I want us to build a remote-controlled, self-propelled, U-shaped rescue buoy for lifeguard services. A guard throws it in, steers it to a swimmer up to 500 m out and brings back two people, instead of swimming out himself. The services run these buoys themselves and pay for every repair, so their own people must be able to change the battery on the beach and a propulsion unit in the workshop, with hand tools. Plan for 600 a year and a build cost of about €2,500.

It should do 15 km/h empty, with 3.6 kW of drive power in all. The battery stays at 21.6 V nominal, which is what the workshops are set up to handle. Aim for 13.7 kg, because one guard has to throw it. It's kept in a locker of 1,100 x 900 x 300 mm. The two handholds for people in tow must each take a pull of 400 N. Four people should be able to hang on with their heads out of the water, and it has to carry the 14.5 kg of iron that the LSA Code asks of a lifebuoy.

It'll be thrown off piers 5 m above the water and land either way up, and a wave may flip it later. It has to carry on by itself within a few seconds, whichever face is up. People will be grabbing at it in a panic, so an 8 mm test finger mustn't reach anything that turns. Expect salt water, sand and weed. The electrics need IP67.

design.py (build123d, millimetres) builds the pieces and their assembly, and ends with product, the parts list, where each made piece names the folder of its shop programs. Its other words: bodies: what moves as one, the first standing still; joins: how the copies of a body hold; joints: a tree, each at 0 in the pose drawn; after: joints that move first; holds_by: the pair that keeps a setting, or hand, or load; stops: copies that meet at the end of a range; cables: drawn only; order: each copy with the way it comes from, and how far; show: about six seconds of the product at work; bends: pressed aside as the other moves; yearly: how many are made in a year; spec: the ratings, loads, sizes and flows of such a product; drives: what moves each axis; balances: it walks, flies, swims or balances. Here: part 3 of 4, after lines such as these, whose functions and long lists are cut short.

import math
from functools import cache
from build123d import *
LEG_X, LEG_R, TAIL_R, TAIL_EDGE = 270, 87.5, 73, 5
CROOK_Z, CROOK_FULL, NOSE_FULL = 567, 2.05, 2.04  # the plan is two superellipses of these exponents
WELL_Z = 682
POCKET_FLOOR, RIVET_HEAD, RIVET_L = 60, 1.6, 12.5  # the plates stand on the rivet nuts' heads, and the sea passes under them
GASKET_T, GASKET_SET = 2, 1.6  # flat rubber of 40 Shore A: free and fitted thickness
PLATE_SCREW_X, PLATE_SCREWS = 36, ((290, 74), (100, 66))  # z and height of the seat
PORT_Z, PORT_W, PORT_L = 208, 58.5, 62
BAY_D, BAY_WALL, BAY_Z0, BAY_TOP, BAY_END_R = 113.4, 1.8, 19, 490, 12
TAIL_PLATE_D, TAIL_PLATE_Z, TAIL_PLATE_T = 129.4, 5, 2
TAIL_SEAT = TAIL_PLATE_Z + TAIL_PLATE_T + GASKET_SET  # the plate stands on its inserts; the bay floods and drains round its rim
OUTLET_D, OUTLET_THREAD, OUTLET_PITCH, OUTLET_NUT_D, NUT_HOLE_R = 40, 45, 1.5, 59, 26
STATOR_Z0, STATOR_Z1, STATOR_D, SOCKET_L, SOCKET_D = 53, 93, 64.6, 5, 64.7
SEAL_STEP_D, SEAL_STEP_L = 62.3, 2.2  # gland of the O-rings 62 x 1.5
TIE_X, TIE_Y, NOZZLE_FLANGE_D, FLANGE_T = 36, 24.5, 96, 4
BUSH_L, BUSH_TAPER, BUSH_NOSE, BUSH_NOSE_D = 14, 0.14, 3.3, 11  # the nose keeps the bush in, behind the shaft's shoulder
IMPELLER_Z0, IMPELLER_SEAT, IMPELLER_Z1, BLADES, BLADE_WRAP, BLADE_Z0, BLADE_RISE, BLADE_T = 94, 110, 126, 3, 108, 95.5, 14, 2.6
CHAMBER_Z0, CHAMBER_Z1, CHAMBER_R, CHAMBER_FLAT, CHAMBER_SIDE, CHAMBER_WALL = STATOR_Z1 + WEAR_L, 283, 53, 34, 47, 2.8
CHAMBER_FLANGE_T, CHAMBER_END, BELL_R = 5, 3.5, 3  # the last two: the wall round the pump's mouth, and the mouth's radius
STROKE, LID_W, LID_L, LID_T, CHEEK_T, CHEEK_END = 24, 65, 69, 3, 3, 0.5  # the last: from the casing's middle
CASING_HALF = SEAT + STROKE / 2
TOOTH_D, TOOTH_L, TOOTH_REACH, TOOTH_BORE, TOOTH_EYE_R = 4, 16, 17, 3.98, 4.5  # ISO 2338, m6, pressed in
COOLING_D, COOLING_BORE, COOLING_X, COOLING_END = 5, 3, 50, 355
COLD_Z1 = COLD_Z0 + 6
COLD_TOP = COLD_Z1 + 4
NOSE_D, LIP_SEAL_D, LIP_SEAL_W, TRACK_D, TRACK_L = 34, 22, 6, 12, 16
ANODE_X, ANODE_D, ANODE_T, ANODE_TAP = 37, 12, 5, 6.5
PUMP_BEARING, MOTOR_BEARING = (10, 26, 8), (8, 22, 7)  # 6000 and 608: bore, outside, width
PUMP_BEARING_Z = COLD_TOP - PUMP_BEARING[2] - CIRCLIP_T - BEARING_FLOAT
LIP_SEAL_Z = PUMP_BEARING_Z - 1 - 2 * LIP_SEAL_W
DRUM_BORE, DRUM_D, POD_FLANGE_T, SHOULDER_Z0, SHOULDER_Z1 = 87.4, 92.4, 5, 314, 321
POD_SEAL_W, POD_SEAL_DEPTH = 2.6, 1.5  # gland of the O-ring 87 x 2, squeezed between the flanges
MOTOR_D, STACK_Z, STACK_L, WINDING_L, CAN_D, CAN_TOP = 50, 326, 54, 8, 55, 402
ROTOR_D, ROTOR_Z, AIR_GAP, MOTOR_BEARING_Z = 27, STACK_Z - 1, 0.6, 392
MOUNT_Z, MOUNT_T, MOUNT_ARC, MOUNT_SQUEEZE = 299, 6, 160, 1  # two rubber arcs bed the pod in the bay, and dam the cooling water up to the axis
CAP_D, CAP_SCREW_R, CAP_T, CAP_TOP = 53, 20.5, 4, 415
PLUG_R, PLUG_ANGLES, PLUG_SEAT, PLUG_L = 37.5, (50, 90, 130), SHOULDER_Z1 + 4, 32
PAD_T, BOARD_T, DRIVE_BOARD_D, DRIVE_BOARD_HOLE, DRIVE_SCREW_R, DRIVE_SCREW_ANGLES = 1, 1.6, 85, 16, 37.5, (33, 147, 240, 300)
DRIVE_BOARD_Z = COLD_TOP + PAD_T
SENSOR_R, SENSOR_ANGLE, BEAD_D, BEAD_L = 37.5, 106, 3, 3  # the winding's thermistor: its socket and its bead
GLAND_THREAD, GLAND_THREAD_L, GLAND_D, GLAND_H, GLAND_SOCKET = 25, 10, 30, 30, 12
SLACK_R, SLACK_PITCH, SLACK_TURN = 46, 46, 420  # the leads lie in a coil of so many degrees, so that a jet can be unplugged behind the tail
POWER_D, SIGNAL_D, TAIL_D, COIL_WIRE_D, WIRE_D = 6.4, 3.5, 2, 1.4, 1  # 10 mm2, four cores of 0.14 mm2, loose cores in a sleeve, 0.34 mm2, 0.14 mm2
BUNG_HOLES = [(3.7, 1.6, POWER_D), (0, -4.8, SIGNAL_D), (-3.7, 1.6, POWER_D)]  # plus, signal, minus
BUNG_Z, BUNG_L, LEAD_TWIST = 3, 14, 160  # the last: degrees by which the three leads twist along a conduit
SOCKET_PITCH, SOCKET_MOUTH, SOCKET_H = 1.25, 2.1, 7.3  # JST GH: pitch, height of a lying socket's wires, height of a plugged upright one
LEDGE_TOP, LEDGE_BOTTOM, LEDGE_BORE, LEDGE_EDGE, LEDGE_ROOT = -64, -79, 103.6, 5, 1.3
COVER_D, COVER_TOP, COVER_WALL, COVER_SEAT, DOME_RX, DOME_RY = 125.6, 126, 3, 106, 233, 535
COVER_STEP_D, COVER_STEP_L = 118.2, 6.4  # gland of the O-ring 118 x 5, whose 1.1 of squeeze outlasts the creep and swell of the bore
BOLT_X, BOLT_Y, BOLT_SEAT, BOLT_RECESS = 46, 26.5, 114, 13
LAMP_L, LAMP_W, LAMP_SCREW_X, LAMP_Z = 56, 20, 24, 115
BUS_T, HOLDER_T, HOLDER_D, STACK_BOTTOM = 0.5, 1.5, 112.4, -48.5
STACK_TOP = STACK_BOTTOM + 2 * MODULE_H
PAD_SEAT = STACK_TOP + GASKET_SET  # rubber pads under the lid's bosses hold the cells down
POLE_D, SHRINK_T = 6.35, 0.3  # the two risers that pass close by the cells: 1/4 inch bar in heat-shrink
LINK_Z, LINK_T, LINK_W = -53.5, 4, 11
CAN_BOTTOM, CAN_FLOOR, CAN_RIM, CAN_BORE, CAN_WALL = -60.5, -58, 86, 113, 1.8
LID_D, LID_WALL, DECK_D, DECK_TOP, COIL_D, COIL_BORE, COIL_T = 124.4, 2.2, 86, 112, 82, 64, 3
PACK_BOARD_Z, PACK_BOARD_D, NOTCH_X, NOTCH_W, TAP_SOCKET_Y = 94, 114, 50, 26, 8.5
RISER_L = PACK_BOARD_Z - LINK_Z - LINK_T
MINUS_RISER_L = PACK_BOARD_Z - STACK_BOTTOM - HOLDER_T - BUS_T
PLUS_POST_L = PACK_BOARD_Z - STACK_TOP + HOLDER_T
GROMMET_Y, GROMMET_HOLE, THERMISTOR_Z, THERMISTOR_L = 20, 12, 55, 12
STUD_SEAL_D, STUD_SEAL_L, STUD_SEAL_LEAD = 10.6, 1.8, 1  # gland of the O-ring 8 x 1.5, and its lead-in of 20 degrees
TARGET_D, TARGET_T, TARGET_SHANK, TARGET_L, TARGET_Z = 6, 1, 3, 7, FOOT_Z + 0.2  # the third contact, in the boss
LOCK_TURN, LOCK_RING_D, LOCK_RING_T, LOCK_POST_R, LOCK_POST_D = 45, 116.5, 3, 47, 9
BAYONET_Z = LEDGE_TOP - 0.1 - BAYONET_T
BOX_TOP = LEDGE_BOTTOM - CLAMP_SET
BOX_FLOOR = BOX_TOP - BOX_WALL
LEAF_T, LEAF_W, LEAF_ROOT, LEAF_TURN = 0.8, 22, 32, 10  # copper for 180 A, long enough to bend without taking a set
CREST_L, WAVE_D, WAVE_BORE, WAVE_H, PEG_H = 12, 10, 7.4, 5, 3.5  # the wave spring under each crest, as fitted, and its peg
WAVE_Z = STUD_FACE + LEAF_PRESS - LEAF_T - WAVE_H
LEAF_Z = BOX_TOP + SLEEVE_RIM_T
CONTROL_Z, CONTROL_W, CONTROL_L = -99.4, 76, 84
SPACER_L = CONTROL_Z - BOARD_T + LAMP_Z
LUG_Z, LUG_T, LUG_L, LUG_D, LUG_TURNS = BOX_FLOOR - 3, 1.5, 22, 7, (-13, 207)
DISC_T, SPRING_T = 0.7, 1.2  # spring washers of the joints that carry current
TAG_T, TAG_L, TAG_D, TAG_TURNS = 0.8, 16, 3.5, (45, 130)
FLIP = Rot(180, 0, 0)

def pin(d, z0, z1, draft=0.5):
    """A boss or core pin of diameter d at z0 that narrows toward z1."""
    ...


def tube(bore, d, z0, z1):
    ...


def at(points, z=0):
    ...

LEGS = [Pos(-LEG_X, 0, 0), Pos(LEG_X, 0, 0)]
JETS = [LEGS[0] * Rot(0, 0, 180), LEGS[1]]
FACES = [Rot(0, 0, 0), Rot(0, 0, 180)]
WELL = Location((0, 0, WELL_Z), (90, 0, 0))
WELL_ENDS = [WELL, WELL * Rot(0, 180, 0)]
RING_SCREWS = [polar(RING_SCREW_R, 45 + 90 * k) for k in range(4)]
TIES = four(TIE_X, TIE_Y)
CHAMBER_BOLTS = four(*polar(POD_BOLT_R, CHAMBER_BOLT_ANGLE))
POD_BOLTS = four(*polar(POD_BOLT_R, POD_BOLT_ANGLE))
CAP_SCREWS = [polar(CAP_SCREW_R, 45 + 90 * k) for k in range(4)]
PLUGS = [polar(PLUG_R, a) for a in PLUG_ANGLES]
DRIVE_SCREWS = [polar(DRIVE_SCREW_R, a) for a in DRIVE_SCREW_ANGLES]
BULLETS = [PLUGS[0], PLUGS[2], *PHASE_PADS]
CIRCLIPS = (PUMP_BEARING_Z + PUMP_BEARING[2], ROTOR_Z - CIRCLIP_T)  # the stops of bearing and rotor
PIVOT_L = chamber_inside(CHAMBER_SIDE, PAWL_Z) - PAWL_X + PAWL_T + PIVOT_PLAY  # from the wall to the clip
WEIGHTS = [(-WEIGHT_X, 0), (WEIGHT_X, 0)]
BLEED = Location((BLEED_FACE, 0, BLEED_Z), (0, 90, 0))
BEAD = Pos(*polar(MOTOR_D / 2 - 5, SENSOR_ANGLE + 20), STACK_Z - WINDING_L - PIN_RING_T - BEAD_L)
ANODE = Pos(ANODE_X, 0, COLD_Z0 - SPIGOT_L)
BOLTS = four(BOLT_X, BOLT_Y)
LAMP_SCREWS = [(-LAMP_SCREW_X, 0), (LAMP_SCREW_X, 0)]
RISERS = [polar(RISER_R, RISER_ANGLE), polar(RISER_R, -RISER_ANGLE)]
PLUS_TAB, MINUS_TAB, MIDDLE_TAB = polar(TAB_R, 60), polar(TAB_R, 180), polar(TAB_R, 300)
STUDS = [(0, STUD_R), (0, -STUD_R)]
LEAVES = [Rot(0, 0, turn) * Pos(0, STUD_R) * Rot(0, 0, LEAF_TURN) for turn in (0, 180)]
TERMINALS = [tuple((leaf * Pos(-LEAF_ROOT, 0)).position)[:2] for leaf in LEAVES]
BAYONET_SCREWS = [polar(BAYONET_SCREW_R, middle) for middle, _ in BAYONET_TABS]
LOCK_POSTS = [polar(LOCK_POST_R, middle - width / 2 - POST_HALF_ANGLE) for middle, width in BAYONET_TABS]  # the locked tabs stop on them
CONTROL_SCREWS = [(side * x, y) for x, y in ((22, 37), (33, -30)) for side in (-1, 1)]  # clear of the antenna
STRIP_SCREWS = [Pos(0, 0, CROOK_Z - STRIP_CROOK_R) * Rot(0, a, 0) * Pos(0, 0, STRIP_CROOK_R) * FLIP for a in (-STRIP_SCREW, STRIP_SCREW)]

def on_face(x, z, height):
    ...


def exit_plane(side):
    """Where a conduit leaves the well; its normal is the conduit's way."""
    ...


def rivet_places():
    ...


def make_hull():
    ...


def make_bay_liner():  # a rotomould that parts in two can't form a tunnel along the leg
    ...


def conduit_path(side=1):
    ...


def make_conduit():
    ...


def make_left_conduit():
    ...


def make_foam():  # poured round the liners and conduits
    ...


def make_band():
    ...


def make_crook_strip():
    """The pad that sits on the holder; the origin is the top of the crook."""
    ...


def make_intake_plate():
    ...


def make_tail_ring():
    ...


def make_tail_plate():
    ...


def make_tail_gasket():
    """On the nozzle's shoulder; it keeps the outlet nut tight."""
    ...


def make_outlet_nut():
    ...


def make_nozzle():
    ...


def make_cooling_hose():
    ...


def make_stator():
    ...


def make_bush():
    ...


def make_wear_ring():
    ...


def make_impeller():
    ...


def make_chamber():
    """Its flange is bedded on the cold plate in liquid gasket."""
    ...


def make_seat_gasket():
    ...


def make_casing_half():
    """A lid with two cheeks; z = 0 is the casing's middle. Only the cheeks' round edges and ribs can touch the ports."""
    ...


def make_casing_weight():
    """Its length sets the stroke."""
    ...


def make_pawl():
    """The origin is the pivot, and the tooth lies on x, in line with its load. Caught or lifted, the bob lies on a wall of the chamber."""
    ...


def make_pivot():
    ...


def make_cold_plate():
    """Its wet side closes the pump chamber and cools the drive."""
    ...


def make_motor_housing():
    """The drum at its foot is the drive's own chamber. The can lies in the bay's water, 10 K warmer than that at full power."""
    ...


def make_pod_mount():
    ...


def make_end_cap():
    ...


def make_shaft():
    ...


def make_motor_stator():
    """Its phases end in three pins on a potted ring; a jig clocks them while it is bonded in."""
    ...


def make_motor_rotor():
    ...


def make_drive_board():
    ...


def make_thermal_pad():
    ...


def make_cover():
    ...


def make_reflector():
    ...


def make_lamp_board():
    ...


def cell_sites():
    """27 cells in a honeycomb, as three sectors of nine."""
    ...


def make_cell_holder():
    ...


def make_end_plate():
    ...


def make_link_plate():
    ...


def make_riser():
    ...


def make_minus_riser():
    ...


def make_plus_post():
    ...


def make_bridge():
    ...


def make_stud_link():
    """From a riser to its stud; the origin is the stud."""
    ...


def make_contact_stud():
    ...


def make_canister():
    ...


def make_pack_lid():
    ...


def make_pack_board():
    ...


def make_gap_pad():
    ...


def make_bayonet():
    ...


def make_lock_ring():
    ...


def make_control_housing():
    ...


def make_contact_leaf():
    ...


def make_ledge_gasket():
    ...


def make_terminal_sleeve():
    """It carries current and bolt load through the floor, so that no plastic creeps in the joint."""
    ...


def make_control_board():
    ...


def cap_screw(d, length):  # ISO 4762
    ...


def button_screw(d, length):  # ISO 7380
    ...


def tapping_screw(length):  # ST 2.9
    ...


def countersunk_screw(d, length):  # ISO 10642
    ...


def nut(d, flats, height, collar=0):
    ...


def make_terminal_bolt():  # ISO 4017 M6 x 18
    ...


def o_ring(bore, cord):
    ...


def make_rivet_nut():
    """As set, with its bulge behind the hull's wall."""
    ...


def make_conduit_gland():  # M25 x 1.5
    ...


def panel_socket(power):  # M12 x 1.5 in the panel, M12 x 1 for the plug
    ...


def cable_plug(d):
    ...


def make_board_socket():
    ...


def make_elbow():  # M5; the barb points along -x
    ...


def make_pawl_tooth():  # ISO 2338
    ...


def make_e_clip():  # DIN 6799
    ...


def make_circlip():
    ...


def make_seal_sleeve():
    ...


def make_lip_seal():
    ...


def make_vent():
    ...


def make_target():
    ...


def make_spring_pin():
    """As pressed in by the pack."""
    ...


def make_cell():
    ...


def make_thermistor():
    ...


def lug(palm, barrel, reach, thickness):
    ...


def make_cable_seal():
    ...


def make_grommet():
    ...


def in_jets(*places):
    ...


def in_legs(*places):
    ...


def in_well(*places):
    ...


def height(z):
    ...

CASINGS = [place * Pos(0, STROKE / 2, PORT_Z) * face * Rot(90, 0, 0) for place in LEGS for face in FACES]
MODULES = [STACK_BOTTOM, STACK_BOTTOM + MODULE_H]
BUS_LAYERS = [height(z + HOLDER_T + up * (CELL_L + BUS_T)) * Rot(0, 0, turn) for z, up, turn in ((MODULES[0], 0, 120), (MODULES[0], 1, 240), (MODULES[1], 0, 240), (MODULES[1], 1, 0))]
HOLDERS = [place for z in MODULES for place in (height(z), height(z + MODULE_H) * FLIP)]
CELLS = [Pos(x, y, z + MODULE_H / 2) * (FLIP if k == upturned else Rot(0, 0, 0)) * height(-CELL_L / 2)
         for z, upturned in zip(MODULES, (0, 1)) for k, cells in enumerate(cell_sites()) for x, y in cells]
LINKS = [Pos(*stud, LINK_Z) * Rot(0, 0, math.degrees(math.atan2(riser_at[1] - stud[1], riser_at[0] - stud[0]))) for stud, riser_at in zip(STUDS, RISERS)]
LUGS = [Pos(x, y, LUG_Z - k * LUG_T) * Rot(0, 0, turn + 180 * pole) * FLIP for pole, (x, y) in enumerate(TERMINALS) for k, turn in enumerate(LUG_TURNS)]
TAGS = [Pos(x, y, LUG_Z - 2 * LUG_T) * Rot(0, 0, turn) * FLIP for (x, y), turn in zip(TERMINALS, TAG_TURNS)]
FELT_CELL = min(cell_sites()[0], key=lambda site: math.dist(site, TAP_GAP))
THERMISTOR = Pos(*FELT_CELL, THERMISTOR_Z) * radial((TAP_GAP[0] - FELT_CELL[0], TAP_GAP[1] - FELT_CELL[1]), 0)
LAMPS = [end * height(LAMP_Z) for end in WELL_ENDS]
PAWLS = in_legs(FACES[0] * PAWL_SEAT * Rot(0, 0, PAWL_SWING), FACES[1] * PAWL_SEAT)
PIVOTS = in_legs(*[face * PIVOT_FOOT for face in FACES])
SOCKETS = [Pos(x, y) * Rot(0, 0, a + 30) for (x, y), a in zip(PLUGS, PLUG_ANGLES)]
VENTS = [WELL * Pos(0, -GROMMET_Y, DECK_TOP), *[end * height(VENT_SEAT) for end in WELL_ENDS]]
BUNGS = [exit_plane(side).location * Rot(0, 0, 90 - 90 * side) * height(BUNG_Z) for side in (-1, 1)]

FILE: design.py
if __name__ == "__main__":
    rivet_nut, band, intake_plate, bay_liner, gland = make_rivet_nut(), make_band(), make_intake_plate(), make_bay_liner(), make_conduit_gland()
    tail_ring, tail_gasket, tail_plate, outlet_nut = make_tail_ring(), make_tail_gasket(), make_tail_plate(), make_outlet_nut()
    nozzle, stator, bush, wear_ring, impeller, chamber = make_nozzle(), make_stator(), make_bush(), make_wear_ring(), make_impeller(), make_chamber()
    seat_gasket, casing_half, pawl, pivot, e_clip = make_seat_gasket(), make_casing_half(), make_pawl(), make_pivot(), make_e_clip()
    casing_weight, pawl_tooth = make_casing_weight(), make_pawl_tooth()
    cold_plate, pod_mount, elbow, cooling_hose, anode = make_cold_plate(), make_pod_mount(), make_elbow(), make_cooling_hose(), tube(4.3, ANODE_D, 0, ANODE_T)
    power_socket, signal_socket, power_plug, signal_plug = panel_socket(True), panel_socket(False), cable_plug(POWER_D), cable_plug(SIGNAL_D)
    board_socket, circlip, seal_sleeve, gland_nut, vent = make_board_socket(), make_circlip(), make_seal_sleeve(), nut(GLAND_THREAD, 32, 6), make_vent()
    motor_housing, end_cap, shaft, motor_stator, motor_rotor = make_motor_housing(), make_end_cap(), make_shaft(), make_motor_stator(), make_motor_rotor()
    lip_seal, thermal_pad, drive_board, bead = make_lip_seal(), make_thermal_pad(), make_drive_board(), pin(BEAD_D, 0, BEAD_L, 0)
    cover, reflector, lamp_board, cell, cell_holder = make_cover(), make_reflector(), make_lamp_board(), make_cell(), make_cell_holder()
    end_plate, link_plate, pole_riser, stud_link, contact_stud = make_end_plate(), make_link_plate(), make_riser(), make_stud_link(), make_contact_stud()
    contact_leaf, wave_spring, terminal_bolt, cable_seal = make_contact_leaf(), tube(WAVE_BORE, WAVE_D, 0, WAVE_H), make_terminal_bolt(), make_cable_seal()
    riser_sleeve = tube(POLE_D - 0.05, POLE_D + 2 * SHRINK_T, 1, RISER_L - 1)
    insert_m3, insert_m4, long_insert_m4, insert_m6 = tube(3, 4, -5, 0), tube(4, 5, -8, 0), tube(4, 5, -10, 0), tube(6, 7, -10, 0)
    long_plate_screw, short_plate_screw, tail_screw, cover_bolt = button_screw(4, 25), button_screw(4, 16), button_screw(4, 10), button_screw(6, 20)
    tie_screw, chamber_screw, pod_screw, small_screw, board_screw = cap_screw(4, 40), cap_screw(4, 10), cap_screw(4, 10), cap_screw(3, 10), button_screw(3, 8)
    strip_screw, lock_screw, tapper, clinch_stud = countersunk_screw(4, 12), countersunk_screw(3, 8), tapping_screw(9.5), pin(5, 0, 12, 0)
    pump_ring, pod_ring, cap_ring, cover_ring, stud_ring = o_ring(62, 1.5), o_ring(87, 2), o_ring(22, 1.5), o_ring(118, 5), o_ring(8, 1.5)
    pump_inner, pump_outer = tube(PUMP_BEARING[0], 15.1, 0, PUMP_BEARING[2]), tube(15.8, PUMP_BEARING[1], 0, PUMP_BEARING[2])
    motor_inner, motor_outer = tube(MOTOR_BEARING[0], 12.5, 0, MOTOR_BEARING[2]), tube(13.1, MOTOR_BEARING[1], 0, MOTOR_BEARING[2])
    washer_m8, washer_m6, shim, spacer = tube(8.4, 16, 0, 1.6), tube(6.4, 12, 0, 1.6), tube(8.1, 12, 0, 1), nut(3, 5.5, SPACER_L)
    lock_nut, thin_nut, terminal_nut, terminal_sleeve = nut(8, 13, 6.8, 2.4), nut(6, 10, 3), nut(6, 10, 5.2), make_terminal_sleeve()
    disc_washer, spring_washer, stack_pad = tube(6.4, 10, 0, DISC_T), tube(4.1, 7, 0, SPRING_T), pin(6, 0, -GASKET_T, 14)
    cable_lug, ring_tag = lug(12, LUG_D, LUG_L, LUG_T), lug(10, TAG_D, TAG_L, TAG_T)
    assembly = Compound(children=[
        Pos() * make_hull(),  # Hull-1
        Pos() * make_foam(),  # Foam core-1
        Pos() * make_left_conduit(),  # Left conduit-1
        Pos() * make_conduit(),  # Right conduit-1
        *[place * bay_liner for place in LEGS],  # Bay liner
        *[place * gland for place in in_legs(height(BAY_TOP))],  # Gland
        *[place * FLIP * gland_nut for place in in_legs(height(BAY_TOP - BAY_WALL))],  # Gland nut
        *[place * cable_seal for place in BUNGS],  # Cable seal
        *[place * rivet_nut for place in rivet_places()],  # Rivet nut
        *[place * band for place in LEGS],  # Reflective band
        height(CROOK_Z) * make_crook_strip(),  # Crook strip-1

        *[place * height(4.4) * strip_screw for place in STRIP_SCREWS],  # Strip screw
        *[place * intake_plate for place in in_legs(*FACES)],  # Intake plate
        *[place * on_face(side * PLATE_SCREW_X, *PLATE_SCREWS[0]) * long_plate_screw for place in in_legs(*FACES) for side in (-1, 1)],  # Front plate screw
        *[place * on_face(side * PLATE_SCREW_X, *PLATE_SCREWS[1]) * short_plate_screw for place in in_legs(*FACES) for side in (-1, 1)],  # Rear plate screw
        *[place * tail_ring for place in LEGS],  # Tail ring
        *[place * FLIP * long_insert_m4 for place in in_legs(*at(RING_SCREWS, TAIL_PLATE_Z + TAIL_PLATE_T))],  # Tail insert
        *[place * tail_gasket for place in in_legs(height(TAIL_SEAT - GASKET_T))],  # Tail gasket
        *[place * tail_plate for place in in_legs(height(TAIL_PLATE_Z))],  # Tail plate
        *[place * FLIP * tail_screw for place in in_legs(*at(RING_SCREWS, TAIL_PLATE_Z))],  # Tail screw
        *[place * outlet_nut for place in JETS],  # Outlet nut
        *[place * nozzle for place in JETS],  # Nozzle
        *[place * elbow for place in in_jets(BLEED)],  # Cooling elbow
        *[place * cooling_hose for place in JETS],  # Cooling hose
        *[place * stator for place in JETS],  # Stator
        *[place * bush for place in in_jets(height(STATOR_Z1 - BUSH_L))],  # Bush
        *[place * pump_ring for place in in_jets(height(STATOR_Z0 + SEAL_STEP_L / 2), height(STATOR_Z1 - SEAL_STEP_L / 2))],  # Pump O-ring
        *[place * wear_ring for place in in_jets(height(STATOR_Z1))],  # Wear ring
        *[place * FLIP * tie_screw for place in in_jets(*at(TIES, STATOR_Z0 + SOCKET_L - FLANGE_T))],  # Tie screw
        *[place * FLIP * insert_m4 for place in in_jets(*at(TIES, STATOR_Z1 - SOCKET_L))],  # Tie insert
        *[place * chamber for place in JETS],  # Pump chamber
        *[place * on_face(0, PORT_Z, CHAMBER_FLAT) * seat_gasket for place in in_legs(*FACES)],  # Seat gasket
        *[place * casing_half for place in CASINGS],  # Casing half
        *[place * seat * casing_weight for place in CASINGS[::2] for seat in at(WEIGHTS)],  # Casing weight
        *[place * seat * tail_screw for place in CASINGS for seat in at(WEIGHTS, CASING_HALF + LID_T)],  # Casing screw
        *[place * pawl for place in PAWLS],  # Pawl
        *[place * Pos(TOOTH_REACH, 0) * pawl_tooth for place in PAWLS],  # Pawl tooth
        *[place * pivot for place in PIVOTS],  # Pawl pivot
        *[place * height(PIVOT_L) * e_clip for place in PIVOTS],  # Pawl clip
        *[place * height(-CHAMBER_WALL) * FLIP * tapper for place in PIVOTS],  # Pivot screw
        *[place * FLIP * chamber_screw for place in in_jets(*at(CHAMBER_BOLTS, CHAMBER_Z1 - CHAMBER_FLANGE_T))],  # Chamber screw
        *[place * cold_plate for place in JETS],  # Cold plate
        *[place * FLIP * anode for place in in_jets(ANODE)],  # Anode
        *[place * FLIP * height(ANODE_T) * tail_screw for place in in_jets(ANODE)],  # Anode screw
        *[place * seal_sleeve for place in in_jets(height(PUMP_BEARING_Z))],  # Seal sleeve
        *[place * circlip for place in in_jets(*[height(z) for z in CIRCLIPS])],  # Circlip
        *[place * lip_seal for place in in_jets(height(LIP_SEAL_Z), height(LIP_SEAL_Z + LIP_SEAL_W))],  # Lip seal
        *[place * pump_outer for place in in_jets(height(PUMP_BEARING_Z))],  # Pump bearing outer ring
        *[place * pump_inner for place in in_jets(height(PUMP_BEARING_Z))],  # Pump bearing inner ring
        *[place * thermal_pad for place in in_jets(height(COLD_TOP))],  # Thermal pad
        *[place * drive_board for place in in_jets(height(DRIVE_BOARD_Z))],  # Drive board
        *[place * board_socket for place in in_jets(*at(BULLETS, DRIVE_BOARD_Z + BOARD_T))],  # Board socket
        *[place * board_screw for place in in_jets(*at(DRIVE_SCREWS, DRIVE_BOARD_Z + BOARD_T))],  # Drive board screw
        *[place * pod_ring for place in in_jets(height(COLD_Z1 + POD_SEAL_DEPTH / 2))],  # Pod O-ring
        *[place * motor_housing for place in JETS],  # Motor housing
        *[place * pod_screw for place in in_jets(*at(POD_BOLTS, COLD_Z1 + POD_FLANGE_T))],  # Pod screw
        *[place * pod_mount for place in in_jets(*[face * height(MOUNT_Z) for face in FACES])],  # Pod mount
        *[place * power_socket for place in in_jets(SOCKETS[0], SOCKETS[2])],  # Power socket
        *[place * signal_socket for place in in_jets(SOCKETS[1])],  # Signal socket
        *[place * height(PLUG_SEAT) * power_plug for place in in_jets(SOCKETS[0], SOCKETS[2])],  # Power plug
        *[place * height(PLUG_SEAT) * signal_plug for place in in_jets(SOCKETS[1])],  # Signal plug
        *[place * motor_stator for place in JETS],  # Motor stator
        *[place * bead for place in in_jets(BEAD)],  # Winding thermistor
        *[place * motor_rotor for place in JETS],  # Motor rotor
        *[place * shaft for place in JETS],  # Shaft
        *[place * motor_outer for place in in_jets(height(MOTOR_BEARING_Z))],  # Thrust bearing outer ring
        *[place * motor_inner for place in in_jets(height(MOTOR_BEARING_Z))],  # Thrust bearing inner ring
        *[place * shim for place in in_jets(height(MOTOR_BEARING_Z + MOTOR_BEARING[2]))],  # Shim
        *[place * lock_nut for place in in_jets(height(MOTOR_BEARING_Z + MOTOR_BEARING[2] + 1))],  # Shaft nut
        *[place * cap_ring for place in in_jets(height(CAN_TOP - 1))],  # Cap O-ring
        *[place * end_cap for place in JETS],  # End cap
        *[place * small_screw for place in in_jets(*at(CAP_SCREWS, CAN_TOP + CAP_T))],  # Cap screw
        *[place * impeller for place in JETS],  # Impeller
        *[place * FLIP * washer_m8 for place in in_jets(height(IMPELLER_SEAT))],  # Impeller washer
        *[place * FLIP * lock_nut for place in in_jets(height(IMPELLER_SEAT - 1.6))],  # Impeller nut
        WELL * height(LEDGE_TOP) * make_lock_ring(),  # Lock ring-1
        *[place * lock_screw for place in in_well(*at(LOCK_POSTS, LEDGE_TOP + LOCK_RING_T))],  # Lock screw
        *[place * insert_m3 for place in in_well(*at(LOCK_POSTS, LEDGE_TOP))],  # Lock insert
        WELL * make_control_housing(),  # Control housing-1
        WELL * height(BOX_TOP) * make_ledge_gasket(),  # Ledge gasket-1
        WELL * make_spring_pin(),  # Spring pin-1
        *[place * height(WAVE_Z) * wave_spring for place in in_well(*LEAVES)],  # Contact spring
        *[place * contact_leaf for place in in_well(*LEAVES)],  # Contact leaf
        *[place * terminal_sleeve for place in in_well(*at(TERMINALS, BOX_TOP))],  # Terminal sleeve
        *[place * terminal_bolt for place in in_well(*at(TERMINALS, LEAF_Z + LEAF_T))],  # Terminal bolt
        *[place * FLIP * thin_nut for place in in_well(*at(TERMINALS, BOX_FLOOR))],  # Terminal thin nut
        *[place * cable_lug for place in in_well(*LUGS)],  # Cable lug
        *[place * ring_tag for place in in_well(*TAGS)],  # Ring terminal
        *[place * FLIP * disc_washer for place in in_well(*at(TERMINALS, LUG_Z - 2 * LUG_T - TAG_T))],  # Terminal washer
        *[place * FLIP * terminal_nut for place in in_well(*at(TERMINALS, LUG_Z - 2 * LUG_T - TAG_T - DISC_T))],  # Terminal nut
        WELL_ENDS[1] * height(-CONTROL_Z) * make_control_board(),  # Control board-1
        *[place * FLIP * tapper for place in in_well(*at(CONTROL_SCREWS, CONTROL_Z - BOARD_T))],  # Control board screw
        *[WELL_ENDS[1] * place * spacer for place in at(LAMP_SCREWS, LAMP_Z - SPACER_L)],  # Lamp spacer
        *[place * board_screw for place in [*in_well(*at(LAMP_SCREWS, CONTROL_Z)), *(LAMPS[1] * p for p in at(LAMP_SCREWS, BOARD_T))]],  # Spacer screw
        *[place * lamp_board for place in LAMPS],  # Lamp board
        *[LAMPS[0] * place * tapper for place in at(LAMP_SCREWS, BOARD_T)],  # Lamp screw
        *[end * place * insert_m6 for end in WELL_ENDS for place in at(BOLTS, COVER_SEAT)],  # Cover insert
        *[end * cover for end in WELL_ENDS],  # Cover
        *[end * reflector for end in WELL_ENDS],  # Reflector
        *[place * vent for place in VENTS],  # Vent
        *[end * height(COVER_SEAT + COVER_STEP_L / 2) * cover_ring for end in WELL_ENDS],  # Cover O-ring
        *[end * place * washer_m6 for end in WELL_ENDS for place in at(BOLTS, BOLT_SEAT)],  # Cover washer
        *[end * place * cover_bolt for end in WELL_ENDS for place in at(BOLTS, BOLT_SEAT + 1.6)],  # Cover bolt
        WELL * make_canister(),  # Canister-1
        WELL * height(TARGET_Z) * make_target(),  # Target contact-1
        WELL * height(BAYONET_Z) * make_bayonet(),  # Bayonet-1
        *[place * FLIP * tapper for place in in_well(*at(BAYONET_SCREWS, BAYONET_Z))],  # Bayonet screw
        *[place * contact_stud for place in in_well(*at(STUDS))],  # Contact stud
        *[place * stud_ring for place in in_well(*at(STUDS, CAN_BOTTOM + STUD_SEAL_LEAD + STUD_SEAL_L / 2))],  # Stud O-ring
        *[place * stud_link for place in in_well(*LINKS)],  # Stud link
        *[place * FLIP * clinch_stud for place in in_well(*at(STUDS, LINK_Z + LINK_T))],  # Clinch stud
        *[place * cell_holder for place in in_well(*HOLDERS)],  # Cell holder
        *[place * cell for place in in_well(*CELLS)],  # Cell
        WELL * THERMISTOR * make_thermistor(),  # Thermistor-1
        *[place * end_plate for place in in_well(*BUS_LAYERS)],  # End plate
        *[place * link_plate for place in in_well(*BUS_LAYERS)],  # Link plate
        WELL * Pos(*MIDDLE_TAB, MODULES[1] - HOLDER_T) * make_bridge(),  # Bridge-1
        WELL * Pos(*MIDDLE_TAB, MODULES[1] + HOLDER_T + BUS_T) * cap_screw(4, 8),  # Bridge screw-1
        WELL * Pos(*MIDDLE_TAB, MODULES[1] - HOLDER_T - BUS_T) * FLIP * Rot(0, 0, 30) * nut(4, 7, 3.2),  # Bridge nut-1
        *[place * pole_riser for place in in_well(*at(RISERS, LINK_Z + LINK_T))],  # Riser
        *[place * riser_sleeve for place in in_well(*at(RISERS, LINK_Z + LINK_T))],  # Riser sleeve
        WELL * Pos(*MINUS_TAB, PACK_BOARD_Z - MINUS_RISER_L) * make_minus_riser(),  # Minus riser-1
        WELL * Pos(*PLUS_TAB, PACK_BOARD_Z - PLUS_POST_L) * make_plus_post(),  # Plus post-1
        *[place * FLIP * pod_screw for place in in_well(*at(RISERS, LINK_Z), Pos(*MINUS_TAB, STACK_BOTTOM + HOLDER_T))],  # Riser foot screw
        *[place * spring_washer for place in in_well(*at([*RISERS, MINUS_TAB, PLUS_TAB], PACK_BOARD_Z + BOARD_T))],  # Board washer
        *[place * pod_screw for place in in_well(*at([*RISERS, MINUS_TAB], PACK_BOARD_Z + BOARD_T + SPRING_T))],  # Riser head screw
        WELL * Pos(*PLUS_TAB, PACK_BOARD_Z + BOARD_T + SPRING_T) * cap_screw(4, 14),  # Post screw-1
        WELL * Pos(*PLUS_TAB, STACK_TOP - HOLDER_T - BUS_T) * FLIP * Rot(0, 0, 30) * nut(4, 7, 3.2),  # Post nut-1
        WELL * height(PACK_BOARD_Z) * make_pack_board(),  # Pack board-1
        WELL * height(STACK_TOP) * make_gap_pad(),  # Gap pad-1
        WELL * make_pack_lid(),  # Pack lid-1
        *[place * stack_pad for place in in_well(*at(BOLTS, PAD_SEAT))],  # Stack pad
        WELL * Pos(0, GROMMET_Y, DECK_TOP) * make_grommet(),  # Grommet-1
        WELL * tube(COIL_BORE, COIL_D, DECK_TOP, DECK_TOP + COIL_T),  # Charging coil-1
    ])


# ---------------------------------------------------------------- product

BLACK, STEEL = "#1b1b1d plastic", "stainless steel"


def made(folder, material, finish, **more):
    return {"folder": folder, "material": material, "finish": finish, **more}


def bought(name, finish=STEEL, **more):
    return {"bought": name, "finish": finish, **more}


def thread(male, d, pitch, z0, z1):
    return {"male": male, "d": d, "pitch": pitch, "from": [0, 0, z0], "to": [0, 0, z1]}


SOCKET_THREADS = [thread(True, 12, 1.5, SHOULDER_Z0, SHOULDER_Z1), thread(True, 12, 1, PLUG_SEAT, PLUG_SEAT + 9)]
MOTOR = "frameless brushless inrunner motor 50 x 54, 22 V 1800 W, 1.66 N m, 500 rpm/V, with three 5 mm plug pins"

# Screws and nuts are A4 stainless unless brass is named; those without a lock nut or spring washer have a locking patch. The bearings are stainless and sealed.
PIECES = {
    "Hull": made("hull", "HDPE", "#ff6a13 plastic"),
    "Foam core": bought("two-part polyurethane pouring resin, which rises in the hull to a rigid closed-cell core of 32 kg/m3", "#e8dcae plastic", material="polyurethane resin", grams=1210),
    "Left conduit": bought("EPDM hose 16 x 21, cut to length", "black rubber", material="rubber EPDM", grams=55),
    "Right conduit": bought("EPDM hose 16 x 21, cut to length", "black rubber", material="rubber EPDM", grams=55),
    "Bay liner": made("bay_liner", "HDPE", "#ff6a13 plastic"),
    "Gland": bought("conduit gland M25 x 1.5 for 21 mm hose, IP68, whose nut squeezes a three-hole cable seal and the hose", "grey plastic", material="PA6", grams=22,
                    threads=[thread(True, GLAND_THREAD, 1.5, 0, -GLAND_THREAD_L)]),
    "Gland nut": bought("locknut M25 x 1.5", "grey plastic", material="PA6", grams=3, threads=[thread(False, GLAND_THREAD, 1.5, 0, 6)]),
    "Cable seal": bought("three-hole cable seal insert 16 mm, unslit, its holes 0.6 under the cables", "black rubber", material="rubber EPDM", grams=2.5),
    "Rivet nut": bought("knurled closed-end blind rivet nut M4 with sealed head, A4 stainless", material="stainless steel 316", grams=2.5, set=True, threads=[thread(False, 4, 0.7, RIVET_HEAD, 0.8 - RIVET_L)]),
    "Reflective band": bought("self-adhesive SOLAS retroreflective tape 50 mm", "#c9ccd1 plastic", material="PET", grams=12, flexible=True),
    "Crook strip": made("crook_strip", "rubber EPDM", "black rubber"),
    "Strip screw": bought("ISO10642 M4x12"),
    "Intake plate": made("intake_plate", "PA6-GF30", BLACK),
    "Front plate screw": bought("ISO7380 M4x25"),
    "Rear plate screw": bought("ISO7380 M4x16"),
    "Tail ring": made("tail_ring", "HDPE", "#ff6a13 plastic"),
    "Tail insert": bought("INSERT M4x10", "brass"),
    "Tail gasket": made("tail_gasket", "rubber EPDM", "black rubber"),
    "Tail plate": made("tail_plate", "stainless steel 316", STEEL),
    "Tail screw": bought("ISO7380 M4x10"),
    "Outlet nut": made("outlet_nut", "acetal (POM)", BLACK, threads=[thread(False, OUTLET_THREAD, OUTLET_PITCH, 0, TAIL_PLATE_Z)]),
    "Nozzle": made("nozzle", "PA6-GF30", BLACK, threads=[thread(True, OUTLET_THREAD, OUTLET_PITCH, 0, TAIL_PLATE_Z + 1)]),
    "Cooling elbow": bought("barbed elbow M5 for 3 mm hose, with sealing ring", material="stainless steel 316", grams=4, threads=[thread(True, 5, 0.8, 0, -4)]),
    "Cooling hose": bought("polyurethane hose 3 x 5, cut to length", "#3b78c2 plastic", material="TPU", grams=5, tube=COOLING_D),
    "Stator": made("stator", "PA6-GF30", BLACK),
    "Bush": made("bush", "acetal (POM)", "white plastic"),
    "Pump O-ring": bought("ORING 62x1.5", "black rubber", material="rubber NBR"),
    "Wear ring": made("wear_ring", "stainless steel 316", STEEL),
    "Tie screw": bought("ISO4762 M4x40"),
    "Tie insert": bought("INSERT M4x8", "brass"),
    "Pump chamber": made("pump_chamber", "PA6-GF30", BLACK),
    "Seat gasket": made("seat_gasket", "rubber EPDM", "black rubber"),
    "Casing half": made("casing_half", "acetal (POM)", BLACK),
    "Casing weight": made("casing_weight", "stainless steel 316", STEEL),
    "Casing screw": bought("ISO7380 M4x10"),  # 0.4 N m
    "Pawl": made("pawl", "stainless steel 316", STEEL),
    "Pawl tooth": bought("ISO2338 4x16"),  # A4 stainless
    "Pawl pivot": made("pawl_pivot", "acetal (POM)", "white plastic"),
    "Pawl clip": bought("DIN6799 6"),
    "Pivot screw": bought("TAPPING 2.9x9.5"),
    "Chamber screw": bought("ISO4762 M4x10"),
    "Cold plate": made("cold_plate", "aluminium 6061-T6", "dark grey anodised aluminium"),
    "Anode": bought("zinc disc anode 12 x 5, for an M4 screw", "zinc", material="zinc", grams=3.5),
    "Anode screw": bought("ISO7380 M4x10"),
    "Seal sleeve": bought("zirconia shaft sleeve 10 x 12 x 16, polished", "white plastic", material="ceramic", grams=3.2),
    "Circlip": bought("retaining clip DIN 471 for a 10 mm shaft", material="stainless spring steel 301", grams=0.3, flexible=True),
    "Lip seal": bought("radial shaft seal 12 x 22 x 6, stainless spring, grease packed", "black rubber", material="rubber NBR", grams=3),
    "Pump bearing outer ring": bought("BEARING 6000"),
    "Pump bearing inner ring": bought("BEARING 6000"),
    "Thermal pad": made("thermal_pad", "silicone", "#7fa8c9 plastic"),
    "Drive board": made("drive_board", "FR4", "green plastic"),
    "Board socket": bought("surface-mount socket for a 5 mm pin, with contact lamellae, 120 A", "gold", material="brass C360", grams=2.8),
    "Drive board screw": bought("ISO7380 M3x8"),
    "Pod O-ring": bought("ORING 87x2", "black rubber", material="rubber NBR"),
    "Motor housing": made("motor_housing", "aluminium 6061-T6", "dark grey anodised aluminium"),
    "Pod screw": bought("ISO4762 M4x10"),
    "Pod mount": made("pod_mount", "rubber EPDM", "black rubber"),
    "Power socket": bought("single-pole panel socket M12 x 1.5, keyed, IP68, 100 A, with a 5 mm tail pin", BLACK, material="brass C360", grams=14, threads=SOCKET_THREADS),
    "Signal socket": bought("four-pole panel socket M12, A-coded, IP68, with leads", material="stainless steel 316", grams=12, threads=SOCKET_THREADS),
    "Power plug": bought("single-pole cable plug M12 x 1, keyed, IP68, 100 A, for 10 mm2", BLACK, material="brass C360", grams=16, threads=[thread(False, 12, 1, 0, 10)]),
    "Signal plug": bought("four-pole cable plug M12, A-coded, IP68, moulded on", BLACK, material="TPU", grams=10, threads=[thread(False, 12, 1, 0, 10)]),
    "Motor stator": bought(MOTOR, "copper", grams=565),
    "Winding thermistor": bought("NTC thermistor 10 kOhm, epoxy bead", BLACK, material="PET", grams=0.1),
    "Motor rotor": bought(MOTOR, "blackened steel", grams=209),
    "Shaft": made("shaft", "stainless steel 316", STEEL),
    "Thrust bearing outer ring": bought("BEARING 608"),
    "Thrust bearing inner ring": bought("BEARING 608"),
    "Shim": bought("shim washer 8 x 12 x 1", material="stainless steel 304", grams=0.5),
    "Shaft nut": bought("ISO7040 M8"),
    "Cap O-ring": bought("ORING 22x1.5", "black rubber", material="rubber NBR"),
    "End cap": made("end_cap", "aluminium 6061-T6", "dark grey anodised aluminium"),
    "Cap screw": bought("ISO4762 M3x10"),
    "Impeller": made("impeller", "PBT-GF30", BLACK),  # it doesn't swell into its tip gap
    "Impeller washer": bought("ISO7089 M8"),
    "Impeller nut": bought("ISO7040 M8"),
    "Lock ring": made("lock_ring", "stainless steel 316", STEEL),
    "Lock screw": bought("ISO10642 M3x8"),
    "Lock insert": bought("INSERT M3x5", "brass"),
    "Control housing": made("control_housing", "PC-ABS V0", BLACK),
    "Ledge gasket": made("ledge_gasket", "rubber EPDM", "black rubber"),
    "Spring pin": bought("spring-loaded contact pin 3 mm with solder cup, 2 mm stroke, 1 N", "gold", material="brass C360", grams=0.6),
    "Contact spring": bought("crest-to-crest wave spring 10 x 7.4, free length 6.5, 60 N at 5", material="stainless spring steel 301", grams=0.8),
    "Contact leaf": made("contact_leaf", "copper", "silver", flexible=True),  # hard-rolled; it carries the current, and the wave spring presses
    "Terminal sleeve": made("terminal_sleeve", "copper", "tin"),
    "Terminal bolt": bought("ISO4017 M6x18", "brass"),
    "Terminal thin nut": bought("ISO4035 M6", "brass"),
    "Cable lug": bought("tubular cable lug 10 mm2, M6", "tin", material="copper", grams=5),
    "Ring terminal": bought("crimp ring terminal 0.1 to 0.5 mm2, M6", "tin", material="copper", grams=1),
    "Terminal washer": bought("serrated Belleville safety washer 6.4 x 10 x 0.7", material="stainless spring steel 301", grams=0.3),
    "Terminal nut": bought("ISO4032 M6", "brass"),
    "Control board": made("control_board", "FR4", "green plastic"),
    "Control board screw": bought("TAPPING 2.9x9.5"),
    "Lamp spacer": bought("hexagon spacer M3 x 14, tapped through", "white plastic", material="PA6", grams=0.4, threads=[thread(False, 3, 0.5, 0, SPACER_L)]),
    "Spacer screw": bought("ISO7380 M3x8"),
    "Lamp board": made("lamp_board", "FR4", "green plastic"),
    "Lamp screw": bought("TAPPING 2.9x9.5"),
    "Cover insert": bought("INSERT M6x10", "brass"),
    "Cover": made("cover", "PC", "clear"),
    "Reflector": made("reflector", "PC", "#f2f2f2 plastic"),
    "Vent": bought("two-stage membrane vent for a 6.5 mm hole, IP68; its backed membrane bears 5 bar from outside, and blows out to a 5 mm bore at 0.3 bar from inside", "#2a2a2c plastic", material="PC", grams=0.2),
    "Cover O-ring": bought("ORING 118x5", "black rubber", material="rubber EPDM"),  # 50 Shore A
    "Cover washer": bought("bonded sealing washer M6, 6.4 x 12 x 1.6", "blackened steel", material="stainless steel 316", grams=1),
    "Cover bolt": bought("ISO7380 M6x20", "blackened steel"),  # 1.3 N m
    "Canister": made("canister", "PC-ABS V0", BLACK),
    "Target contact": bought("target contact 6 mm with a 3 mm solder tail", "gold", material="brass C360", grams=0.6),
    "Bayonet": made("bayonet", "stainless steel 316", STEEL),
    "Bayonet screw": bought("TAPPING 2.9x9.5"),
    "Contact stud": made("contact_stud", "brass C360", "silver"),
    "Stud O-ring": bought("ORING 8x1.5", "black rubber", material="rubber NBR"),
    "Stud link": made("stud_link", "copper", "tin"),
    "Clinch stud": bought("STUD M5x12"),
    "Cell holder": made("cell_holder", "PC-ABS V0", "#3a3a3c plastic"),
    "Cell": bought("lithium-ion cell 18650, 3.6 V 3 Ah 20 A", "#2f9e63 plastic", material="steel DC01", grams=45),  # a sleeved, nickel-plated steel can
    "Thermistor": bought("film NTC thermistor 10 kOhm", "#c98a2b plastic", material="PET", grams=0.2),
    "End plate": made("end_plate", "copper", "copper"),
    "Link plate": made("link_plate", "copper", "copper"),
    "Bridge": made("bridge", "copper", "tin"),
    "Bridge screw": bought("ISO4762 M4x8"),
    "Bridge nut": bought("ISO4032 M4"),
    "Riser": made("riser", "copper", "tin"),
    "Riser sleeve": bought("PET heat-shrink sleeve 8 mm, 0.3 wall", "#2c5fb3 plastic", material="PET", grams=1.2, flexible=True),
    "Minus riser": made("minus_riser", "copper", "tin"),
    "Plus post": made("plus_post", "copper", "tin"),
    "Riser foot screw": bought("ISO4762 M4x10"),
    "Board washer": bought("spring lock washer DIN 7980, 4.1 x 7 x 1.2", material="stainless spring steel 301", grams=0.2),
    "Riser head screw": bought("ISO4762 M4x10"),
    "Post screw": bought("ISO4762 M4x14"),
    "Post nut": bought("ISO4032 M4"),
    "Pack board": made("pack_board", "FR4", "green plastic"),
    "Gap pad": made("gap_pad", "silicone", "#7fa8c9 plastic"),  # 3 W/m K
    "Pack lid": made("pack_lid", "PC-ABS V0", BLACK),
    "Stack pad": bought("FOOT 6x2", "black rubber"),
    "Grommet": bought("membrane grommet for a 12 mm hole, pierced for four wires", "black rubber", material="rubber EPDM", grams=0.9),
    "Charging coil": bought("inductive charging coil 82 mm on ferrite, litz wire, 50 W, self-adhesive", "copper", grams=40),
}


def named(piece, *numbers):
    return [f"{piece}-{n}" for n in numbers]


def share(piece, k, count=1):
    """The copies of a piece that belong to set k, each set having count of them."""
    return named(piece, *range(k * count + 1, (k + 1) * count + 1))


def put(copies, way, travel, **more):
    return {"put": copies, "from": list(way), "travel": travel, **more}


def each(copies, way, travel):
    return [put([copy], way, travel) for copy in copies]


FORE, AFT, FRONT, BACK = (0, 0, 1), (0, 0, -1), (0, -1, 0), (0, 1, 0)
SIDES = ("left", "right")


def jet_groups(k):
    side, outboard = SIDES[k], (2 * k - 1, 0, 0)

    def own(piece, count=1):
        return share(piece, k, count)

    pawls = list(zip(own("Pawl pivot", 2), own("Pawl", 2), own("Pawl tooth", 2), own("Pawl clip", 2), own("Pivot screw", 2), (1, -1)))
    return [
        {"group": f"{side} shaft", "steps": [{"put": own("Shaft")}, *[{"put": [clip], "in_place": "opened"} for clip in own("Circlip", 2)],
                                             put(own("Pump bearing outer ring") + own("Pump bearing inner ring"), AFT, 215), put(own("Seal sleeve"), AFT, 210)]},
        {"group": f"{side} drive", "steps": [{"put": own("Drive board")}, put(own("Board socket", 5), FORE, 10)]},
        {"group": f"{side} motor", "steps": [{"put": own("Motor housing")}, put(own("Motor stator"), AFT, 110), put(own("Winding thermistor"), AFT, 35),
                                             put(own("Power socket", 2) + own("Signal socket"), FORE, 110),
                                             put(own("Thrust bearing outer ring") + own("Thrust bearing inner ring"), FORE, 20)]},
        *[{"group": pawl, "steps": [{"put": [pawl]}, put([tooth], (-x, 0, 0), 10), put([pivot], (x, 0, 0), 15), put([clip], (0, x, 0), 15)]} for pivot, pawl, tooth, clip, _, x in pawls],
        {"group": f"{side} chamber", "steps": [{"put": own("Pump chamber")}, put(own("Tie insert", 4), AFT, 15), put(own("Wear ring"), AFT, 45),
                                               *[step for _, pawl, _, _, screw, x in pawls for step in (put([f"@{pawl}"], FORE, 115), put([screw], (x, 0, 0), 20))]]},
        {"group": f"{side} stator", "steps": [{"put": own("Stator")}, put(own("Bush"), FORE, 20), put(own("Pump O-ring", 2)[:1], AFT, 20), put(own("Pump O-ring", 2)[1:], FORE, 10)]},
        {"group": f"{side} nozzle", "steps": [{"put": own("Nozzle")}, put(own("Cooling elbow"), outboard, 20)]},
        {"group": f"{side} jet", "steps": [
            {"put": own("Cold plate")}, put(own("Anode"), AFT, 20), put(own("Anode screw"), AFT, 25), *each(own("Lip seal", 2), FORE, 30), put(own("Pod O-ring"), FORE, 10),
            put([f"@{side} shaft"], FORE, 225), put(own("Thermal pad"), FORE, 125), put([f"@{side} drive"], FORE, 125), put(own("Drive board screw", 4), FORE, 15), put(own("Motor rotor"), FORE, 90),
            put([f"@{side} motor"], FORE, 125), put(own("Pod screw", 4), FORE, 125),  # lowered in a guided press that holds the shaft against the magnets' pull; the two thin leads are plugged 25 mm before it lands
            put(own("Shim"), FORE, 15), put(own("Shaft nut"), FORE, 15), put(own("Cap O-ring"), FORE, 15), put(own("End cap"), FORE, 15), put(own("Cap screw", 4), FORE, 20),
            put([f"@{side} chamber"], AFT, 210), put(own("Chamber screw", 4), AFT, 210), put(own("Seat gasket", 2)[:1], FRONT, 30), put(own("Seat gasket", 2)[1:], BACK, 30),
            *[put([mount], (0, y * outboard[0], 0), 30) for mount, y in zip(own("Pod mount", 2), (1, -1))],
            put(own("Impeller"), AFT, 55), put(own("Impeller washer"), AFT, 40), put(own("Impeller nut"), AFT, 40),
            put([f"@{side} stator"], AFT, 25), put([f"@{side} nozzle"], AFT, 25), put(own("Tie screw", 4), AFT, 100), {"put": own("Cooling hose"), "in_place": "threaded"},
            put(own("Power plug", 2) + own("Signal plug"), FORE, 95)]},  # the leads reach out of the tail, and are plugged as the jet is offered up
        {"group": f"{side} bay", "steps": [{"put": own("Bay liner")}, put(own("Gland"), FORE, 20), put(own("Gland nut"), AFT, 480), put(own("Tail ring"), AFT, 15), put(own("Tail insert", 4), AFT, 25)]},
    ]

def leg_steps(k):
    steps = [put([f"@{SIDES[k]} jet"], AFT, 420), put(share("Tail gasket", k), AFT, 15), put(share("Tail plate", k), AFT, 15),
             put(share("Tail screw", k, 4), AFT, 20), put(share("Outlet nut", k), AFT, 10)]
    faces = list(zip((2 * k, 2 * k + 1), (FRONT, BACK)))
    (front, back), screws, casing = share("Casing half", k, 2), share("Casing screw", k, 4), f"{SIDES[k]} weighted half"
    steps += [{"group": casing, "steps": [{"put": [front]}, put(share("Casing weight", k, 2), BACK, 55), put(screws[:2], FRONT, 15)]},
              put([f"@{casing}"], FRONT, 150), put([back], BACK, 110), put(screws[2:], BACK, 40)]
    for n, way in faces:
        steps += [put(share("Intake plate", n), way, 60), put(share("Front plate screw", n, 2) + share("Rear plate screw", n, 2), way, 45)]
    return steps


def module_group(k):
    (low, high), ends, links = share("Cell holder", k, 2), share("End plate", k, 2), share("Link plate", k, 2)
    return {"group": f"module {k + 1}", "steps": [{"put": [low]}, put([ends[0], links[0]], FRONT, 15), *each(share("Cell", k, 27), FRONT, 70),
                                                  put([ends[1], links[1]], FRONT, 10), put([high], FRONT, 15)]}


def cover_group(k):
    way = (FRONT, BACK)[k]
    inward = [-v for v in way]
    return {"group": f"cover {k + 1}", "steps": [{"put": share("Cover", k)}, put(share("Reflector", k), inward, 25), put(named("Vent", k + 2), way, 10), put(share("Cover O-ring", k), inward, 12)]}


def cover_steps(k):
    way = (FRONT, BACK)[k]
    return [put([f"@cover {k + 1}"], way, 30), put(share("Cover washer", k, 4), way, 20), put(share("Cover bolt", k, 4), way, 40)]


def from_side(copy, lift, tab):
    """In through the gap between two cells, and then along the well."""
    return {"put": [copy], "path": [[0, lift, 0], [round(0.4 * tab[0], 2), 0, round(0.4 * tab[1], 2)]]}


def outward(piece, places):
    return [put([f"{piece}-{n + 1}"], [round(v, 4) for v in Plane(place).z_dir], 40) for n, place in enumerate(places)]


WELL_CENTRE = [0, 0, WELL_Z]
ORDER = [
    *jet_groups(0), *jet_groups(1), module_group(0), module_group(1), cover_group(0), cover_group(1),
    *[{"group": f"link {n}", "steps": [{"put": named("Stud link", n)}, put(named("Clinch stud", n), FRONT, 15)]} for n in (1, 2)],
    *[{"group": f"riser {n}", "steps": [{"put": named("Riser", n)}, put(named("Riser sleeve", n), FRONT, 150)]} for n in (1, 2)],
    {"group": "cell stack", "steps": [
        {"put": ["@module 1"]}, put(["Bridge-1"], FRONT, 10), put(["@module 2"], FRONT, 20), from_side("Bridge screw-1", -10, MIDDLE_TAB), from_side("Bridge nut-1", 6, MIDDLE_TAB),
        put(["Thermistor-1"], (1, 0, 0), 15),
        put(["Minus riser-1"], FRONT, 145), put(["Riser foot screw-3"], BACK, 15), *each(["@riser 1", "@riser 2"], FRONT, 150), put(["Plus post-1"], FRONT, 10),
        put(["Gap pad-1"], FRONT, 10), put(["Pack board-1"], FRONT, 10), put(named("Board washer", 1, 2, 3, 4), FRONT, 10), put(named("Riser head screw", 1, 2, 3) + ["Post screw-1"], FRONT, 20),
        from_side("Post nut-1", 6, PLUS_TAB),
        *each(["@link 1", "@link 2"], BACK, 10), put(named("Riser foot screw", 1, 2), BACK, 20)]},
    {"group": "lid", "steps": [{"put": ["Pack lid-1"]}, put(share("Cover insert", 0, 4), FRONT, 20), put(["Grommet-1", "Vent-1"], FRONT, 10), put(["Charging coil-1"], FRONT, 10),
                               put(["Lamp board-1"], FRONT, 10), put(named("Lamp screw", 1, 2), FRONT, 15), put(named("Stack pad", 1, 2, 3, 4), BACK, 15)]},
    {"group": "pack", "steps": [
        {"put": ["Canister-1"]}, put(["Target contact-1"], BACK, 10), put(["Bayonet-1"], BACK, 20), put(named("Bayonet screw", 1, 2, 3), BACK, 15), put(["@cell stack"], FRONT, 150),
        put(named("Stud O-ring", 1, 2), BACK, 15), put(named("Contact stud", 1, 2), BACK, 25), put(["@lid"], FRONT, 25)]},
    {"group": "control housing", "steps": [
        {"put": ["Control housing-1"]}, put(named("Lock insert", 1, 2, 3), FRONT, 10), put(share("Cover insert", 1, 4), BACK, 15), put(["Ledge gasket-1", "Spring pin-1"], FRONT, 25),
        put(named("Contact spring", 1, 2), FRONT, 20), put(named("Terminal sleeve", 1, 2), FRONT, 25), put(named("Contact leaf", 1, 2), FRONT, 20),
        put(named("Terminal bolt", 1, 2), FRONT, 35), put(named("Terminal thin nut", 1, 2), BACK, 30)]},
    {"group": "control board", "steps": [
        {"put": ["Control board-1"]}, put(named("Lamp spacer", 1, 2), BACK, 10), put(named("Spacer screw", 1, 2), FRONT, 15), put(["Lamp board-2"], BACK, 10),
        put(named("Spacer screw", 3, 4), BACK, 15)]},
    {"put": ["Hull-1"]},
    *each([f"@{side} bay" for side in SIDES], AFT, 525),  # each with its leads in the gland; a cord draws the conduit ahead of it to the well
    {"put": ["Left conduit-1"], "in_place": "threaded"}, {"put": ["Right conduit-1"], "in_place": "threaded"},
    {"put": ["Foam core-1"], "in_place": "poured"},  # injected through the crook's two holes, with mandrels in the bays; the holes in the plates' pockets vent it
    *outward("Rivet nut", rivet_places()),  # they seal those holes, which are first drilled clear of foam
    put(["@control housing"], BACK, 70), put(["Lock ring-1"], FRONT, 200), put(named("Lock screw", 1, 2, 3), FRONT, 205),
    *leg_steps(0), *leg_steps(1),
    *[{"put": [f"Cable seal-{n + 1}"], "path": [list(exit_plane(side).z_dir * -(28 + BUNG_Z)), [0, 50, 0]]} for n, side in enumerate((-1, 1))],  # before the lugs are crimped
    put(named("Cable lug", 1, 3), BACK, 50), put(named("Cable lug", 2, 4), BACK, 50), put(named("Ring terminal", 1, 2), BACK, 50),
    put(named("Terminal washer", 1, 2), BACK, 50), put(named("Terminal nut", 1, 2), BACK, 50),
    put(["@control board"], BACK, 40), put(named("Control board screw", 1, 2, 3, 4), BACK, 45), *cover_steps(1),
    put(["@pack"], FRONT, 210, turn={"at": WELL_CENTRE, "axis": list(FRONT), "angle": LOCK_TURN}), *cover_steps(0),
    {"put": named("Reflective band", 1, 2), "in_place": "wound"},
    put(["Crook strip-1"], AFT, 30), *outward("Strip screw", STRIP_SCREWS),
]

ROTOR_PIECES = ("Shaft", "Motor rotor", "Impeller", "Impeller washer", "Impeller nut", "Shim", "Shaft nut", "Pump bearing inner ring", "Thrust bearing inner ring", "Seal sleeve")
PACK_PIECES = {"Canister": 1, "Bayonet": 1, "Bayonet screw": 3, "Contact stud": 2, "Stud O-ring": 2, "Stud link": 2, "Clinch stud": 2, "Cell holder": 4, "Cell": 54, "Thermistor": 1, "End plate": 4, "Link plate": 4,
               "Bridge": 1, "Bridge screw": 1, "Bridge nut": 1, "Riser": 2, "Riser sleeve": 2, "Minus riser": 1, "Plus post": 1, "Riser foot screw": 3, "Riser head screw": 3, "Post screw": 1,
               "Post nut": 1, "Pack board": 1, "Pack lid": 1, "Grommet": 1, "Charging coil": 1, "Lamp board": 1, "Lamp screw": 2, "Cover insert": 4, "Cover": 1, "Reflector": 1,
               "Board washer": 4, "Stack pad": 4, "Cover O-ring": 1, "Cover washer": 4, "Cover bolt": 4, "Vent": 2, "Gap pad": 1, "Target contact": 1}


def joined(piece, count, hosts, how):
    """Shares the copies of a piece evenly among the hosts."""
    return [[copy, host, how] for k, host in enumerate(hosts) for copy in share(piece, k, count)]


def both(piece):
    return named(piece, 1, 2)


JOINS = [
    *joined("Rivet nut", 18, ["Hull-1"], "crimp"),
    *joined("Tail ring", 2, ["Hull-1"], "weld"),  # this and the two below are hot-gas welds, HDPE to HDPE, leak-tested before the foam is poured
    *joined("Tail ring", 1, both("Bay liner"), "weld"),
    *joined("Bay liner", 2, ["Hull-1"], "weld"),  # all round both windows
    ["Left conduit-1", "Hull-1", "press"], ["Right conduit-1", "Hull-1", "press"],
    *joined("Gland", 1, ["Left conduit-1", "Right conduit-1"], "clamp"),
    *joined("Cooling hose", 1, both("Cooling elbow"), "press"),  # over the barb
    *joined("Cable seal", 1, ["Left conduit-1", "Right conduit-1"], "press"),
    *joined("Reflective band", 2, ["Hull-1"], "glue"),  # on the flame-treated hull
    *joined("Tail insert", 4, both("Tail ring"), "press"),
    *joined("Tie insert", 4, both("Pump chamber"), "press"),
    *joined("Lock insert", 3, ["Control housing-1"], "press"),
    *joined("Cover insert", 4, ["Pack lid-1", "Control housing-1"], "press"),
    *joined("Bush", 1, both("Stator"), "press"),  # knurled
    *joined("Pawl tooth", 1, share("Pawl", 0, 4), "press"),
    *joined("Clinch stud", 1, both("Stud link"), "press"),
    *joined("Lip seal", 2, both("Cold plate"), "press"),
    *joined("Pump bearing inner ring", 1, both("Shaft"), "press"),  # by its inner ring, on a seat ground to k5, up to the circlip; its outer ring floats
    *joined("Circlip", 2, both("Shaft"), "clamp"),
    *joined("Seal sleeve", 1, both("Shaft"), "glue"),
    *joined("Board socket", 5, both("Drive board"), "solder"),
    *joined("Pod mount", 2, both("Motor housing"), "glue"),
    *joined("Motor rotor", 1, both("Shaft"), "glue"),  # both halves of the frameless motor are bonded with retaining compound for 175 C
    *joined("Motor stator", 1, both("Motor housing"), "glue"),
    *joined("Winding thermistor", 1, both("Motor stator"), "glue"),
    *joined("Seat gasket", 2, both("Pump chamber"), "glue"),
    *joined("Stack pad", 4, ["Pack lid-1"], "glue"),
    *joined("Wear ring", 1, both("Pump chamber"), "glue"),  # bedded in epoxy; its taper centres it
    *joined("Reflector", 1, both("Cover"), "glue"),
    ["Ledge gasket-1", "Control housing-1", "glue"], ["Spring pin-1", "Control housing-1", "glue"], ["Target contact-1", "Canister-1", "glue"],
    *joined("Vent", 1, ["Pack lid-1", *both("Cover")], "glue"),
    *joined("Riser sleeve", 1, both("Riser"), "press"),  # shrunk on with hot air
    ["Charging coil-1", "Pack lid-1", "glue"],
    ["Thermistor-1", f"Cell-{28 + cell_sites()[0].index(FELT_CELL)}", "glue"],
    ["Pack lid-1", "Canister-1", "weld"],  # ultrasonic
    *[[f"Cell-{27 * (n // 2) + 9 * sector_k + c + 1}", f"{'End' if sector_k == end else 'Link'} plate-{n + 1}", "weld"]  # fibre-laser spot welds through the holders' windows
      for n, end in enumerate((1, 2, 2, 0)) for sector_k in range(3) for c in range(9)],
]

RED, DARK = "red rubber", "black rubber"


def station(place, point, way):
    """A point of a cable and its direction there, both given in a frame of their own."""
    here = (place * Pos(*point)).position
    ahead = (place * Pos(Vector(point) + Vector(way).normalized())).position
    return [[round(v, 2) for v in here], [round(v, 3) for v in ahead - here]]


def cable(d, finish, stations, body="hull"):
    return {"d": d, "finish": finish, "through": [[body, *one] for one in stations]}


def slack(k, core):
    """Down through the coil to a plug."""
    angle, top, rise = PLUG_ANGLES[core], PLUG_SEAT + PLUG_L, SLACK_PITCH / 360
    way, foot = (0, -math.radians(SLACK_R), -rise), top + 3 * POWER_D
    helix = [station(JETS[k] * Rot(0, 0, angle + 30 + turn), (SLACK_R, 0, foot + rise * turn), way) for turn in range(SLACK_TURN, -1, -60)]
    inward = station(JETS[k] * Rot(0, 0, angle + 100 + SLACK_TURN), (SLACK_R - 14, 0, foot + rise * SLACK_TURN + 15), (1, -1, -0.5))
    return [inward, *helix, station(JETS[k], (*PLUGS[core], top), AFT)]


def leg_cable(k, core, start):
    """From the control housing through seal, conduit and gland to a jet; core 0 is plus, 1 the signal, 2 minus."""
    side, (x, y, d), path = 2 * k - 1, BUNG_HOLES[core], conduit_path()
    frames, steps = [exit_plane(1).offset(BUNG_Z)], 6
    for n in range(steps + 1):
        way, across = path % (n / steps), frames[-1].x_dir if n < steps else Vector(1, 0, 0)
        frames.append(Plane(path @ (n / steps), x_dir=across - way * across.dot(way), z_dir=way))
    frames.append(Plane((LEG_X, 0, BAY_TOP - GLAND_THREAD_L - 12 * (core == 1)), x_dir=(1, 0, 0), z_dir=AFT))  # the signal lead drops further, between the others
    run = [station(frame.location * Rot(0, 0, -side * LEAD_TWIST * min(max(n - 1, 0) / steps, 1)), (x, y, 0), FORE) for n, frame in enumerate(frames)]
    run = [[[side * v[0], *v[1:]] for v in one] for one in run]
    return cable(d, (RED, "grey rubber", DARK)[core], [start, *run, *slack(k, core)])


def pod_tail(k, start, socket, bow):
    """A thin lead down to its socket on the drive board, in a bow that lets the housing be lifted."""
    foot = DRIVE_BOARD_Z + BOARD_T + SOCKET_H
    middle = (start[2] + foot) / 2
    loop = [station(JETS[k], (x, y, middle + dz), way) for (x, y), dz, way in bow]
    return cable(TAIL_D, "white rubber", [station(JETS[k], start, AFT), *loop, station(JETS[k], (*socket, foot), AFT)])
